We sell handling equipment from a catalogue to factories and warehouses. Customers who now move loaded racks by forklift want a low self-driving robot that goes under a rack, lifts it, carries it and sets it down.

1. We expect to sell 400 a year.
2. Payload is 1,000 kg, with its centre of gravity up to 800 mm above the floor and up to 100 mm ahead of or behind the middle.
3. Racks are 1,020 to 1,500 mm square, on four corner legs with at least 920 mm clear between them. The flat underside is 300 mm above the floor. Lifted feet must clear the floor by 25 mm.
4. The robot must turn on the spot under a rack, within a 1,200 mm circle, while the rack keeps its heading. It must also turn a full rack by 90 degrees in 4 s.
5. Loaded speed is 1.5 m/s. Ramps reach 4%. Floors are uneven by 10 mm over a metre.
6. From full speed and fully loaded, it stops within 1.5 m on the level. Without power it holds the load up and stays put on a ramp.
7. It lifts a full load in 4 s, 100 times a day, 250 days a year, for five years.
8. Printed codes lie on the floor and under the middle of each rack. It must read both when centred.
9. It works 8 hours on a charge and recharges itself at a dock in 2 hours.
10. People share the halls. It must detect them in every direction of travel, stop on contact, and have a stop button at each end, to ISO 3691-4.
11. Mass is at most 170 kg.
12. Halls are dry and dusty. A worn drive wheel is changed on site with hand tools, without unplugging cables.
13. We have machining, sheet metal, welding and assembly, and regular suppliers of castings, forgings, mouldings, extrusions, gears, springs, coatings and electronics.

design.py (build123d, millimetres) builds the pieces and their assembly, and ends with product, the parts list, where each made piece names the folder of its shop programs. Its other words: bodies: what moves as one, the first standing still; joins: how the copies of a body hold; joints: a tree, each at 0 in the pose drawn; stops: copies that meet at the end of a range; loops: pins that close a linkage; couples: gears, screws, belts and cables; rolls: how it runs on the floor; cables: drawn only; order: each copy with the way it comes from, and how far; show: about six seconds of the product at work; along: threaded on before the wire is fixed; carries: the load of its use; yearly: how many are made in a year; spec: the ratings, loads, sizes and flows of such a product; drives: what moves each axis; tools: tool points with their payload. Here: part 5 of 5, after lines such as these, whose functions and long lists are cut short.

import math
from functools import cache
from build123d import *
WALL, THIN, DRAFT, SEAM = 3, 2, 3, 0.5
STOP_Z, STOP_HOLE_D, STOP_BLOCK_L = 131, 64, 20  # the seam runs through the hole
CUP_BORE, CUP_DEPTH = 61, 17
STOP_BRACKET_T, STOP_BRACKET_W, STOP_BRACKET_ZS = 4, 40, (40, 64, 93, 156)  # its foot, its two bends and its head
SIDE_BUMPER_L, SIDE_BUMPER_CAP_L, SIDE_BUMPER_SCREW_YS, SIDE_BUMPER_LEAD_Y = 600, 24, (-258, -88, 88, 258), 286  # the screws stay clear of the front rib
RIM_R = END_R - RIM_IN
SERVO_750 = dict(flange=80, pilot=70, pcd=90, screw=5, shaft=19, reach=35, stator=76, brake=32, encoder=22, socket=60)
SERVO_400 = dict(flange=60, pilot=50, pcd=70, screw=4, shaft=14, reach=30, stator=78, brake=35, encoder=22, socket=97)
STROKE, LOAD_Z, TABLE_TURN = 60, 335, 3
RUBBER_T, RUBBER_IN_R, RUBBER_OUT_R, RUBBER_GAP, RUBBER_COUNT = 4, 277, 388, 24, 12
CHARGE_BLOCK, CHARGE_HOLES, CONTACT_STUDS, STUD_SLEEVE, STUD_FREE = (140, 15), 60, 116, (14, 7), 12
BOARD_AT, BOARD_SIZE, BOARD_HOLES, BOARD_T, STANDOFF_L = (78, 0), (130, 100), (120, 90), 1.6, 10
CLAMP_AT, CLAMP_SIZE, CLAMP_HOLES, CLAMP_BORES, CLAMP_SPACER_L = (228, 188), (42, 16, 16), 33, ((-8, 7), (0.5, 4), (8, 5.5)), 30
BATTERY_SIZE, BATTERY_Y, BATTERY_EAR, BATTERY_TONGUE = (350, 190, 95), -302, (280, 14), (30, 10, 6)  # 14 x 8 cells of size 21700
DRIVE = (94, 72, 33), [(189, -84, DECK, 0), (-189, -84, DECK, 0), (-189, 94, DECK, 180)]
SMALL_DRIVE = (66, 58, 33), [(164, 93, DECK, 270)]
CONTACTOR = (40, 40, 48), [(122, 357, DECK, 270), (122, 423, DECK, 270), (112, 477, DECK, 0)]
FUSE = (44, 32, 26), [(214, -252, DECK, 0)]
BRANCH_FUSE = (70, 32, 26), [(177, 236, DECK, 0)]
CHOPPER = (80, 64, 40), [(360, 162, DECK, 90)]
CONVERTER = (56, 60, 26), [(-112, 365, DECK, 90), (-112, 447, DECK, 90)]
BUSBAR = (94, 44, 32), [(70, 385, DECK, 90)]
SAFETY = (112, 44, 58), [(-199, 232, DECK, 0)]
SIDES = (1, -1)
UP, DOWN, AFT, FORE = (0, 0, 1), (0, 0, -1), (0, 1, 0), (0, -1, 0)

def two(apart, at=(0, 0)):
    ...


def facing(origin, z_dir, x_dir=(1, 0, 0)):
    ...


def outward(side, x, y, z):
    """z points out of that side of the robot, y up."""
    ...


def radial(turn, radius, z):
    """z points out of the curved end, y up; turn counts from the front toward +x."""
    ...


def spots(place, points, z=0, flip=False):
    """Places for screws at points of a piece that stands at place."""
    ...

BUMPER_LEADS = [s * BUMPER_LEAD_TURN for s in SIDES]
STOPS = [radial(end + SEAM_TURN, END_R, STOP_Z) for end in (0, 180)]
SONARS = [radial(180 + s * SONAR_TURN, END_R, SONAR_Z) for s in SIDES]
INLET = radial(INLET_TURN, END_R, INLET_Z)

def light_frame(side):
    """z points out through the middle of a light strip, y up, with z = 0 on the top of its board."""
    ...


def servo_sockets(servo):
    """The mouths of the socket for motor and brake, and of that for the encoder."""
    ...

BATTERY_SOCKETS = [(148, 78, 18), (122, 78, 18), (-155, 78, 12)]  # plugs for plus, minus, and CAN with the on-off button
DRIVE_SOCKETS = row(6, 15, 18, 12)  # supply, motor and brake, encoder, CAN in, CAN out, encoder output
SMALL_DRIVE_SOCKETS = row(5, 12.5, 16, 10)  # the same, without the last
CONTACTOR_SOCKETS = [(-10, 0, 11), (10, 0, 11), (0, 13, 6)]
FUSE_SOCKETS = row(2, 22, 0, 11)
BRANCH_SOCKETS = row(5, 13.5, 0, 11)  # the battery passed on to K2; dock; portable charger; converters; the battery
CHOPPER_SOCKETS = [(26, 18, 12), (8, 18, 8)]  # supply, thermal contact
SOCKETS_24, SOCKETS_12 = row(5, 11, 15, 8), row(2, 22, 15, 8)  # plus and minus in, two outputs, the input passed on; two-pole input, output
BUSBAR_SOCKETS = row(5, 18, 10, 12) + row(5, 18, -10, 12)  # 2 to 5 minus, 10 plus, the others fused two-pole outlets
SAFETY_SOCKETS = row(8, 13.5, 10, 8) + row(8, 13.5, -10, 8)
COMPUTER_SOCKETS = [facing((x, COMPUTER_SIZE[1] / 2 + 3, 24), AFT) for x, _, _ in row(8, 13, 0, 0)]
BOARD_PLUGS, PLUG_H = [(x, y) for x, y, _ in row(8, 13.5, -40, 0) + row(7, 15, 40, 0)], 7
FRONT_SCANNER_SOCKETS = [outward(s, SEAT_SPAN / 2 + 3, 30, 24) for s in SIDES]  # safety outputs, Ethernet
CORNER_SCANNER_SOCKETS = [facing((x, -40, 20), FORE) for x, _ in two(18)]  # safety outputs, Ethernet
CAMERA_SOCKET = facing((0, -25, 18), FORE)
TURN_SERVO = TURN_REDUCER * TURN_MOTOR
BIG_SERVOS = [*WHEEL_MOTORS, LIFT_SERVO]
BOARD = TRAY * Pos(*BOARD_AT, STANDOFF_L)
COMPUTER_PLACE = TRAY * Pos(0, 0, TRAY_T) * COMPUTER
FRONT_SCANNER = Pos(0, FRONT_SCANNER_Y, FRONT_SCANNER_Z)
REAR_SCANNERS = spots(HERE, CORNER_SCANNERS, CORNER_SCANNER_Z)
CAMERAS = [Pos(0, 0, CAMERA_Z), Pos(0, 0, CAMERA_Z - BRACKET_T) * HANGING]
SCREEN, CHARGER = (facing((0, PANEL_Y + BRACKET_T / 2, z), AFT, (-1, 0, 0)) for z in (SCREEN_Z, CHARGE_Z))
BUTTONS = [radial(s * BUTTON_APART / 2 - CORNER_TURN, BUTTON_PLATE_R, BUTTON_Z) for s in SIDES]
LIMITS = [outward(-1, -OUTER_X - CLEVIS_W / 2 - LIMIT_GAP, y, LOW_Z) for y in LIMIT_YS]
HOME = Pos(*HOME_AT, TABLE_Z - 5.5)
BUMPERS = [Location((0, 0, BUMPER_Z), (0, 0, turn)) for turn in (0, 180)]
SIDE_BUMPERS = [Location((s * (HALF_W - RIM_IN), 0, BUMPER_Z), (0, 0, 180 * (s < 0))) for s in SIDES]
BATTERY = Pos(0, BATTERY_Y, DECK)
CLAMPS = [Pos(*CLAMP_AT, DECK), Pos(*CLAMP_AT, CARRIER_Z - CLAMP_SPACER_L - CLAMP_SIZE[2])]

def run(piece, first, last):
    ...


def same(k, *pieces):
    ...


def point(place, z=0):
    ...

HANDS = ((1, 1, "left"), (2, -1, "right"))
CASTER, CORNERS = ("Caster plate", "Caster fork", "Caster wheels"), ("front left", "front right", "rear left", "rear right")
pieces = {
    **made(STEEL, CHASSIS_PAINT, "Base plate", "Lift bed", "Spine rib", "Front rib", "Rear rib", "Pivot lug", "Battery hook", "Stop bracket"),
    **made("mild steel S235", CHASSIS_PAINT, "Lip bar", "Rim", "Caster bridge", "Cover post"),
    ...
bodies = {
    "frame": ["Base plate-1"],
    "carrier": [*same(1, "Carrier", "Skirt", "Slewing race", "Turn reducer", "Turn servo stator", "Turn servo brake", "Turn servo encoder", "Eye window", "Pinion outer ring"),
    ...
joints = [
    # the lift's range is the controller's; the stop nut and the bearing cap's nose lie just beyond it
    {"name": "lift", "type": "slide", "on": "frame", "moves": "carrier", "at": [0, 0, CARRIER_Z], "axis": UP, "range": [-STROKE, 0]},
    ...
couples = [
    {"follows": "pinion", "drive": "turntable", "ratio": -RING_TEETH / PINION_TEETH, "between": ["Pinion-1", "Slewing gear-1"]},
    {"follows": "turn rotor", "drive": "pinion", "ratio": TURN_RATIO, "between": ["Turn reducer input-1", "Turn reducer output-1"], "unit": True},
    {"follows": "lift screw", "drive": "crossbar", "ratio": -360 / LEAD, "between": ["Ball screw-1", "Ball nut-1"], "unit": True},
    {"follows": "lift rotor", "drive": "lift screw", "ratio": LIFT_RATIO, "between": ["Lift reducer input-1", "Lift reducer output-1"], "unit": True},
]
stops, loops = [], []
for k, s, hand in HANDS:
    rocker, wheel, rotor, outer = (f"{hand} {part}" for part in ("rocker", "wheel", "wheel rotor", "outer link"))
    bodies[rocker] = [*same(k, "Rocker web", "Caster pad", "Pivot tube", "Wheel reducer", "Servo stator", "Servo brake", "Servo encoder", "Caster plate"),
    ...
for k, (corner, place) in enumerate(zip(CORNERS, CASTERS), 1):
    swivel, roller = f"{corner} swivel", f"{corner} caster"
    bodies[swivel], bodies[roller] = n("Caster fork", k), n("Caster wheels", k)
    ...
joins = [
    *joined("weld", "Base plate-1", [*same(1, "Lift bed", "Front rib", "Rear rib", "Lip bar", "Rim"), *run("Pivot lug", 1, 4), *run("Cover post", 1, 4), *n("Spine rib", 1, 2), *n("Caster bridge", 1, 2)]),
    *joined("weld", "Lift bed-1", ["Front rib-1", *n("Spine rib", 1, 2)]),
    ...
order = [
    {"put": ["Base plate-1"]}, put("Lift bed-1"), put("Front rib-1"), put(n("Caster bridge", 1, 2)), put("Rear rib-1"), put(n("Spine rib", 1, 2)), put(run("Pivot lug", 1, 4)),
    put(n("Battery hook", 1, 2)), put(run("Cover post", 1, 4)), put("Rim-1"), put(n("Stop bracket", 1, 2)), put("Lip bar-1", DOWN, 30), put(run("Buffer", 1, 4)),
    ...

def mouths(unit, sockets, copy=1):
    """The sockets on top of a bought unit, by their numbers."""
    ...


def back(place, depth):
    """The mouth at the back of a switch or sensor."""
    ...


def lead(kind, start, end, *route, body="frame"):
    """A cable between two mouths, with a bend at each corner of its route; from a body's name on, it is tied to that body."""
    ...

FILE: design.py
def looped(kind, start, end, *route, above=()):
    """A cable to the carrier. Between the two clamps it hangs free, in a loop that rolls forward as the lift sinks; its least radius is 64."""
    x = next(x for x, d in CLAMP_BORES if d == kind[0])
    low, high = (clamp * facing((x, CLAMP_SIZE[1] / 2, CLAMP_SIZE[2] / 2), AFT) for clamp in CLAMPS)
    cable = lead(kind, start, low, *route)
    cable["through"] += [["frame", point(low, -CLAMP_SIZE[1]), list(FORE)], ["frame", [CLAMP_AT[0] + x, *LOOP_BEND], list(UP)], ["carrier", point(high, -CLAMP_SIZE[1]), list(AFT)],
                         *lead(kind, high, end, *above, body="carrier")["through"]]
    return cable


BEND_RATIO, LOOP_BEND = 3.5, (85, 125)
PLUS, MINUS, BRANCH_PLUS, BRANCH_MINUS, FEED, MOTOR = (7, "red rubber"), (7, "black rubber"), (4.5, "red rubber"), (4.5, "black rubber"), (7.5, "black rubber"), (7, "orange rubber")
ENCODER, DATA, BUS, SUPPLY, SAFE, SIGNAL, EDGE = (5.5, "green rubber"), (5, "blue rubber"), (5, "violet rubber"), (4.5, "black rubber"), (4.5, "yellow rubber"), (4, "grey rubber"), (3, "yellow rubber")
PACK = dict(enumerate(spots(BATTERY, [socket[:2] for socket in BATTERY_SOCKETS], BATTERY_SIZE[2] + 6), 1))
MAIN, FUSES, BLOCK, GUARD = mouths(FUSE, FUSE_SOCKETS), mouths(BRANCH_FUSE, BRANCH_SOCKETS), mouths(BUSBAR, BUSBAR_SOCKETS), mouths(SAFETY, SAFETY_SOCKETS)
K1, K2, K3 = (mouths(CONTACTOR, CONTACTOR_SOCKETS, k) for k in (1, 2, 3))
LEFT_DRIVE, RIGHT_DRIVE, LIFT_DRIVE = (mouths(DRIVE, DRIVE_SOCKETS, k) for k in (1, 2, 3))
TURN_DRIVE, SHUNT = mouths(SMALL_DRIVE, SMALL_DRIVE_SOCKETS), mouths(CHOPPER, CHOPPER_SOCKETS)
RAIL_24, RAIL_12 = mouths(CONVERTER, SOCKETS_24), mouths(CONVERTER, SOCKETS_12, 2)
PC, J = dict(enumerate((COMPUTER_PLACE * socket for socket in COMPUTER_SOCKETS), 1)), dict(enumerate(spots(BOARD, BOARD_PLUGS, BOARD_T + PLUG_H), 1))
LEFT_MOTOR, RIGHT_MOTOR, HOIST_MOTOR = ([servo * socket for socket in servo_sockets(SERVO_750)] for servo in BIG_SERVOS)
TABLE_MOTOR = [TURN_SERVO * socket for socket in servo_sockets(SERVO_400)]
STUDS = [back(stud, STUD_SLEEVE[1] + STUD_FREE) for stud in spots(CHARGER, two(CONTACT_STUDS))]
INLET_POLES = [back(pole, 26) for pole in spots(INLET, two(10))]
FRONT_EYE = [FRONT_SCANNER * socket for socket in FRONT_SCANNER_SOCKETS]
LEFT_EYE, RIGHT_EYE = ([scanner * socket for socket in CORNER_SCANNER_SOCKETS] for scanner in REAR_SCANNERS)
STOP_LEADS = [back(stop, CUP_DEPTH + THIN + STOP_BRACKET_T + STOP_BLOCK_L) for stop in STOPS]
EDGE_LEADS = [back(bumper * radial(turn, RIM_R + 5.5, 0), 0) for turn in BUMPER_LEADS for bumper in BUMPERS]
SIDE_EDGE_LEADS = [back(side * outward(1, 5.5, SIDE_BUMPER_LEAD_Y, 0), 0) for side in SIDE_BUMPERS]
LIGHT_LEADS = [back(light_frame(s), BOARD_T + PLUG_H) for s in SIDES]

# Supply rails
#   50.4 V battery (58.8 full), 63 A fuse beside the pack, 10 mm2: over the branch fuse box, through K2 and K1 in series, to the distribution block;
#     from there 30 A and 2 x 4 mm2 to each drive and to the brake chopper. K2 closes first, and the drives charge through K1's resistor.
#     The chopper takes the braking current from 61 V on, when the pack is full or cut off. The power button wakes the battery's manager, and shuts it off again
#   50.4 V charging, 30 A, 40 A fuse: rear contacts, through K3, which the control board closes once the computer has recognised the dock
#   50.4 V portable charger, 20 A, 30 A fuse, 4 mm2: from its socket straight to the pack. It wakes a flat pack, and feeds the converters meanwhile
#   50.4 V branch, 10 A fuse, ahead of the contactors: the two converters
#   24 V, 6 A, of which 4.1 are used: safety controller, which feeds the three scanners, the contactor coils and the drives' logic and brakes;
#     control board, which feeds switches, sensors and lights
#   12 V, 8 A: computer, which feeds cameras and touchscreen through their data cables
# Drives, each with a motor cable that also carries its brake's 24 V, and an encoder cable
#   left and right wheel, lift: 750 W, 20 A rated, 60 A peak; turntable: 400 W, 11 A rated, 33 A peak
#   one bus cable (CANopen Safety and 24 V) runs from the control board through turntable, left, right and lift drive to the safety controller,
#   which feeds it, so that the encoders count on while K1 and K2 are open. Each wheel drive passes its encoder's signals on to the speed monitor
# Stop circuit: both stop buttons, all four bumper edges (each side's in series with an end's) and all three scanners reach the safety controller on two channels; the scanners' fields
#   close round the robot and grow with the measured speed. The rear ones look over a foot or a lying person, so the robot turns on the spot
#   to change its direction, and reverses only to dock: the monitor holds it to 0.08 m/s then, which the rear edge can stop within its travel
#   a scanner's field: the motors ramp down at 1 m/s2, watched by the monitor (1.3 m from 1.5 m/s), and the brakes close at standstill
#   a stop button: safe stop 1. After the same ramp the drives remove torque and cut both poles of their brakes' 24 V (safe brake control),
#     and the controller drops K1 and K2
#   a bumper edge, a speed 0.1 m/s over the ramp or over its limit, or a loss of power: no ramp. Torque comes off, K1 and K2 drop and the brakes
#     close at once, within 35 ms, and give 1.35 m/s2 at full load. A drive that fails to slow down from 1.5 m/s stands after 1.2 m in all;
#     in reverse the edge gives 2 to switch, 2.8 until the brakes bite and 2.4 to standstill, of the 8.1 that it has
#   the brake-release button, while it is held at standstill, has the controller free the two wheel brakes, never that of the lift
# Control board: J1 supply, J2 drive bus, J3 battery manager, J4 safety controller, J5 home, J6 and J7 lift marks, J8 computer,
#   J9 and J10 ultrasonic sensors, J11 power button (passed on to J3), J12 thermal contact of the chopper, J13 and J14 light strips, J15 coil of K3
# The harness passes the lift outside the spine ribs, in the two ducts, along the ribs and on the floor; only the two camera leads enter the lift's bay, under the links.
# The ties that hold each cable every 150 or so (in the ducts' holes and the ribs' windows, elsewhere on adhesive saddles), the boots on studs and plugs, and the 400 of slack in the push buttons' leads, are not drawn
cables = [
    lead(PLUS, PACK[1], MAIN[1], (148, -224, 170), (203, -252, 154)),
    lead(PLUS, MAIN[2], FUSES[5], (225, -252, 75), (265, -216, 196), (272, 217, 198), (204, 236, 77)),
    lead(PLUS, FUSES[1], K2[1], (150, 236, 90), (175, 286, 99), (188, 320, 83), (175, 346, 74), (152, 374, 133), (143, 428, 135), (122, 433, 98)),
    lead(PLUS, K2[2], K1[1], (122, 413, 95), (124, 425, 132), (122, 367, 139)),
    lead(PLUS, K1[2], BLOCK[10], (122, 347, 123), (80, 421, 101)),
    lead(MINUS, PACK[2], BLOCK[2], (122, -224, 158), (276, -229, 190), (276, 222, 190), (240, 235, 135), (231, 279, 132), (215, 317, 147), (60, 367, 118)),
    lead(PLUS, STUDS[1], K3[1], (58, 478, 104), (43, 445, 120), (98, 447, 144), (102, 477, 117)),
    lead(PLUS, K3[2], FUSES[2], (122, 477, 120), (175, 451, 110), (179, 299, 79), (173, 268, 93), (164, 236, 96)),
    lead(MINUS, STUDS[0], BLOCK[5], (-58, 469, 104), (-13, 447, 133), (20, 439, 132), (60, 421, 85)),
    lead(BRANCH_PLUS, INLET_POLES[1], FUSES[3], (125, 482, 116), (192, 311, 151), (177, 236, 76)),
    lead(BRANCH_MINUS, INLET_POLES[0], BLOCK[4], (116, 486, 116), (60, 403, 87)),
    lead(FEED, BLOCK[7], LEFT_DRIVE[1], (80, 367, 107), (117, 341, 98), (179, 323, 62), (178, 290, 66), (172, 262, 82), (172, 220, 82), (130, 154, 56), (131, 60, 43), (189, -17, 40), (227, -66, 92), (176, -81, 108), (152, -66, 91)),
    lead(FEED, BLOCK[1], RIGHT_DRIVE[1], (60, 349, 82), (35, 363, 132), (-132, 345, 134), (-213, 314, 151), (-249, 190, 91), (-239, 36, 40), (-243, -117, 53), (-243, -117, 105), (-226, -66, 104)),
    lead(FEED, BLOCK[6], LIFT_DRIVE[1], (80, 349, 84), (45, 337, 133), (-123, 328, 170), (-130, 102, 104), (-152, 76, 98)),
    lead(FEED, BLOCK[8], TURN_DRIVE[1], (80, 385, 108), (124, 356, 96), (179, 323, 73), (160, 251, 66), (123, 231, 94), (135, 134, 102), (180, 118, 103)),
    lead(FEED, BLOCK[9], SHUNT[1], (80, 403, 110), (175, 360, 82), (198, 322, 81), (325, 284, 101), (342, 188, 114)),
    lead(MOTOR, LEFT_DRIVE[2], LEFT_MOTOR[0], (166, -66, 180), "left rocker", (200, 0, 180)),
    lead(ENCODER, LEFT_DRIVE[3], LEFT_MOTOR[1], (182, -66, 190), "left rocker", (142, 0, 190)),
    lead(MOTOR, RIGHT_DRIVE[2], RIGHT_MOTOR[0], (-212, -66, 184), "right rocker", (-200, 0, 184)),
    lead(ENCODER, RIGHT_DRIVE[3], RIGHT_MOTOR[1], (-196, -66, 184), "right rocker", (-142, 0, 184)),
    lead(MOTOR, LIFT_DRIVE[2], HOIST_MOTOR[0], (-166, 76, 103), (-133, 107, 99), (-138, 237, 101), (-171, 279, 91), (-185, 321, 73), (-109, 340, 65), (-68, 406, 87)),
    lead(ENCODER, LIFT_DRIVE[3], HOIST_MOTOR[1], (-182, 76, 101), (-144, 188, 70), (-134, 247, 42), (-174, 309, 43), (-155, 385, 50), (-62, 464, 87)),
    looped(MOTOR, TURN_DRIVE[2], TABLE_MOTOR[0], (180, 106, 103), (221, 219, 92), (220, 227, 43)),
    looped(ENCODER, TURN_DRIVE[3], TABLE_MOTOR[1], (180, 93, 90), (191, 115, 98), (202, 222, 74), (236, 234, 43)),
    looped(SIGNAL, J[5], back(HOME, 46), (85, 375, 184), (156, 310, 157), (228, 239, 43), above=((228.5, 213, 232), (228.5, 213, 262), (-81, 213, 248), (-81, 301, 248))),
    lead(BRANCH_PLUS, FUSES[4], RAIL_24[1], (190, 236, 90), (190, 268, 81), (179, 278, 63), (172, 325, 45), (-58, 324, 45), (-110, 321, 84), (-127, 343, 86)),
    lead(BRANCH_MINUS, BLOCK[3], RAIL_24[2], (60, 385, 81), (21, 374, 134), (-127, 354, 135)),
    lead(SUPPLY, RAIL_24[5], RAIL_12[1], (-127, 387, 85), (-127, 436, 85)),
    lead(SUPPLY, RAIL_24[3], GUARD[8], (-127, 365, 84), (-186, 315, 91), (-165, 263, 116), (-152, 242, 119)),
    lead(SUPPLY, RAIL_24[4], J[1], (-127, 376, 74), (-117, 329, 150), (-68, 352, 165), (21, 363, 181), (31, 375, 168)),
    lead(SUPPLY, RAIL_12[2], PC[8], (-127, 458, 74), (-172, 463, 142), (-151, 460, 166)),
    lead(BUS, J[2], TURN_DRIVE[4], (44, 375, 183), (99, 359, 183), (131, 306, 169), (127, 305, 127), (130, 98, 100), (180, 80, 91)),
    lead(BUS, TURN_DRIVE[5], LEFT_DRIVE[4], (180, 68, 99), (146, 55, 89), (146, 55, 42), (217, -41, 42), (233, -50, 92), (196, -66, 95)),
    lead(BUS, LEFT_DRIVE[5], RIGHT_DRIVE[4], (212, -66, 95), (199, -87, 93), (168, -159, 59), (-150, -159, 72), (-182, -66, 99)),
    lead(BUS, RIGHT_DRIVE[5], LIFT_DRIVE[4], (-166, -66, 99), (-194, -57, 91), (-227, -31, 42), (-227, 46, 42), (-229, 63, 90), (-196, 76, 98)),
    lead(BUS, LIFT_DRIVE[5], GUARD[13], (-212, 76, 90), (-201, 202, 119), (-192, 222, 117)),
    lead(BUS, J[3], PACK[3], (58, 375, 173), (37, 385, 182), (-34, 353, 164), (-120, 331, 164), (-258, 220, 192), (-258, -228, 190), (-155, -224, 150)),
    lead(BUS, J[8], PC[7], (125, 375, 183), (-158, 418, 184), (-164, 448, 166)),
    lead(ENCODER, LEFT_DRIVE[6], GUARD[16], (226, -66, 88), (177, -150, 141), (-126, -155, 139), (-122, 102, 124), (-152, 222, 120)),
    lead(ENCODER, RIGHT_DRIVE[6], GUARD[12], (-152, -66, 97), (-184, -54, 94), (-220, -33, 42), (-220, 41, 42), (-218, 62, 81), (-206, 222, 127)),
    lead(SAFE, GUARD[7], K1[3], (-165, 242, 113), (-126, 313, 173), (-60, 328, 163), (54, 338, 139), (135, 357, 132)),
    lead(SAFE, GUARD[6], K2[3], (-179, 242, 119), (-169, 287, 113), (-184, 319, 76), (-157, 368, 134), (135, 423, 134)),
    lead(SAFE, GUARD[4], J[4], (-206, 242, 114), (-140, 353, 179), (23, 359, 183), (71, 375, 174)),
    lead(SAFE, GUARD[15], STOP_LEADS[0], (-165, 222, 121), (-150, 202, 115), (-128, 143, 70), (-132, -3, 42), (-140, -90, 73), (-160, -160, 68), (226, -160, 40), (320, -288, 39), (312, -346, 112), (303, -367, 131)),
    lead(SAFE, GUARD[3], STOP_LEADS[1], (-219, 242, 112), (-226, 319, 144), (-275, 334, 131)),
    lead(EDGE, GUARD[14], EDGE_LEADS[0], (-179, 222, 106), (-246, 169, 182), (-246, -127, 183), (-225, -155, 141), (235, -160, 115), (264, -209, 44), (343, -308, 37), (366, -366, 50)),
    lead(EDGE, GUARD[2], EDGE_LEADS[1], (-233, 242, 111), (-248, 248, 112), (-302, 294, 37), (-367, 367, 50)),
    lead(EDGE, EDGE_LEADS[3], SIDE_EDGE_LEADS[0], (357, 357, 50), (380, 286, 50)),
    lead(EDGE, EDGE_LEADS[2], SIDE_EDGE_LEADS[1], (-357, -357, 50), (-380, -286, 50)),
    lead(SAFE, GUARD[10], FRONT_EYE[1], (-233, 222, 109), (-254, 229, 151), (-271, 215, 195), (-271, -218, 195), (-194, -225, 43), (-185, -438, 38), (-54, -448, 102)),
    lead(SAFE, GUARD[5], LEFT_EYE[1], (-192, 242, 109), (-168, 306, 165), (-81, 339, 157), (311, 326, 153), (339, 244, 156), (353, 258, 180)),
    lead(SAFE, GUARD[1], RIGHT_EYE[0], (-246, 242, 105), (-265, 214, 177), (-353, 241, 180)),
    lead(SAFE, GUARD[9], back(BUTTONS[1], 24), (-246, 222, 124), (-259, 224, 187), (-276, -221, 185), (-357, -347, 122)),
    lead(DATA, PC[1], FRONT_EYE[0], (-155, 370, 166), (-179, 310, 168), (-173, 306, 144), (-126, 302, 72), (-136, -13, 38), (-138, -117, 61), (-171, -161, 64), (-186, -254, 39), (-180, -438, 39), (57, -445, 43), (73, -448, 102)),
    lead(DATA, PC[2], CAMERAS[0] * CAMERA_SOCKET, (-165, 382, 166), (-169, 305, 158), (-150, 294, 154), (-138, 275, 121), (-151, 140, 75), (-138, 68, 73), (-103, -30, 64), (-51, -32, 74), (0, -50, 116)),
    lead(DATA, PC[3], CAMERAS[1] * CAMERA_SOCKET, (-158, 396, 166), (-162, 372, 158), (-151, 306, 158), (-131, 275, 122), (-127, 39, 65), (-29, -42, 77), (0, -50, 77)),
    lead(DATA, PC[4], RIGHT_EYE[1], (-212, 408, 166), (-344, 253, 169), (-371, 245, 180)),
    lead(DATA, PC[5], LEFT_EYE[0], (-160, 422, 166), (-161, 393, 148), (-134, 347, 153), (128, 343, 158), (318, 321, 159), (337, 237, 164), (371, 257, 180)),
    lead(DATA, PC[6], back(SCREEN * Pos(0, 10, 0), 0), (-162, 434, 166), (-169, 479, 150), (0, 487, 166)),
    lead(SIGNAL, J[6], back(LIMITS[0], 46), (98, 375, 186), (137, 308, 164), (131, 297, 117), (127, 205, 56), (172, 135, 58), (178, 129, 87)),
    lead(SIGNAL, J[7], back(LIMITS[1], 46), (112, 375, 179), (175, 310, 154), (185, 270, 80), (187, 153, 87)),
    lead(SIGNAL, J[9], back(SONARS[0], 20), (33, 455, 170), (11, 473, 182), (-156, 473, 150), (-202, 453, 128)),
    lead(SIGNAL, J[10], back(SONARS[1], 20), (48, 455, 182), (105, 453, 182), (204, 457, 128)),
    lead(SIGNAL, J[11], back(BUTTONS[0], 24), (63, 455, 175), (-43, 410, 189), (-249, 231, 181), (-275, 220, 185), (-283, -217, 190), (-331, -372, 122)),
    lead(SIGNAL, J[12], SHUNT[2], (78, 455, 183), (130, 368, 180), (197, 315, 151), (287, 273, 90), (342, 170, 98)),
    lead(SIGNAL, J[13], LIGHT_LEADS[1], (93, 455, 180), (11, 340, 161), (-132, 319, 174), (-264, 210, 198), (-262, -338, 185), (-221, -421, 228)),
    lead(SIGNAL, J[14], LIGHT_LEADS[0], (108, 455, 177), (158, 364, 185), (262, 300, 187), (260, 262, 191), (260, -193, 193), (237, -338, 186), (222, -423, 228)),
    lead(SIGNAL, J[15], K3[3], (123, 455, 179), (117, 495, 168), (112, 490, 111)),
]

product = {
    "name": "Heavy-load lifting mobile robot, 1,000 kg",
    "yearly": 400,
    "pieces": pieces,
    "bodies": bodies,
    "joins": joins,
    "joints": joints,
    "stops": stops,
    "loops": loops,
    "couples": couples,
    "drives": [
        *({"joint": f"{hand} wheel", "by": same(k, "Servo stator", "Servo rotor"), "rated": 45, "peak": 130, "speed": 860, "brake": True} for k, _, hand in HANDS),
        # the lift's force holds where the links lie flattest, and its speed where they stand steepest
        {"joint": "lift", "by": same(3, "Servo stator", "Servo rotor"), "rated": 11100, "peak": 22200, "speed": 28, "brake": True},
        {"joint": "turntable", "by": same(1, "Turn servo stator", "Turn servo rotor"), "rated": 340, "peak": 700, "speed": 48, "brake": True},
    ],
    "tools": [{"on": "Turntable-1", "at": [0, 0, LOAD_Z], "payload_kg": 1000}],
    "rolls": {"along": FORE, "wheels": [[f"{hand} wheel", f"Tyre-{k}"] for k, _, hand in HANDS] + [[f"{corner} caster", f"Caster wheels-{k}"] for k, corner in enumerate(CORNERS, 1)]},
    "carries": [{"on": run("Rubber pad", 1, RUBBER_COUNT), "newtons": 9810}],
    "cables": cables,
    "order": order,
    "show": [
        {"move": {"lift": -STROKE}, "seconds": 2},
        {"move": {"roll": 400}, "seconds": 1},
        {"move": {"lift": 0}, "seconds": 2},
        {"move": {"turntable": 60}, "seconds": 1.3},
        {"move": {"roll": 0}, "seconds": 1},
    ],
    "spec": {"size": [850, 1090, LOAD_Z], "grams": 195000, "volts": 50.4, "run_hours": 8},
}
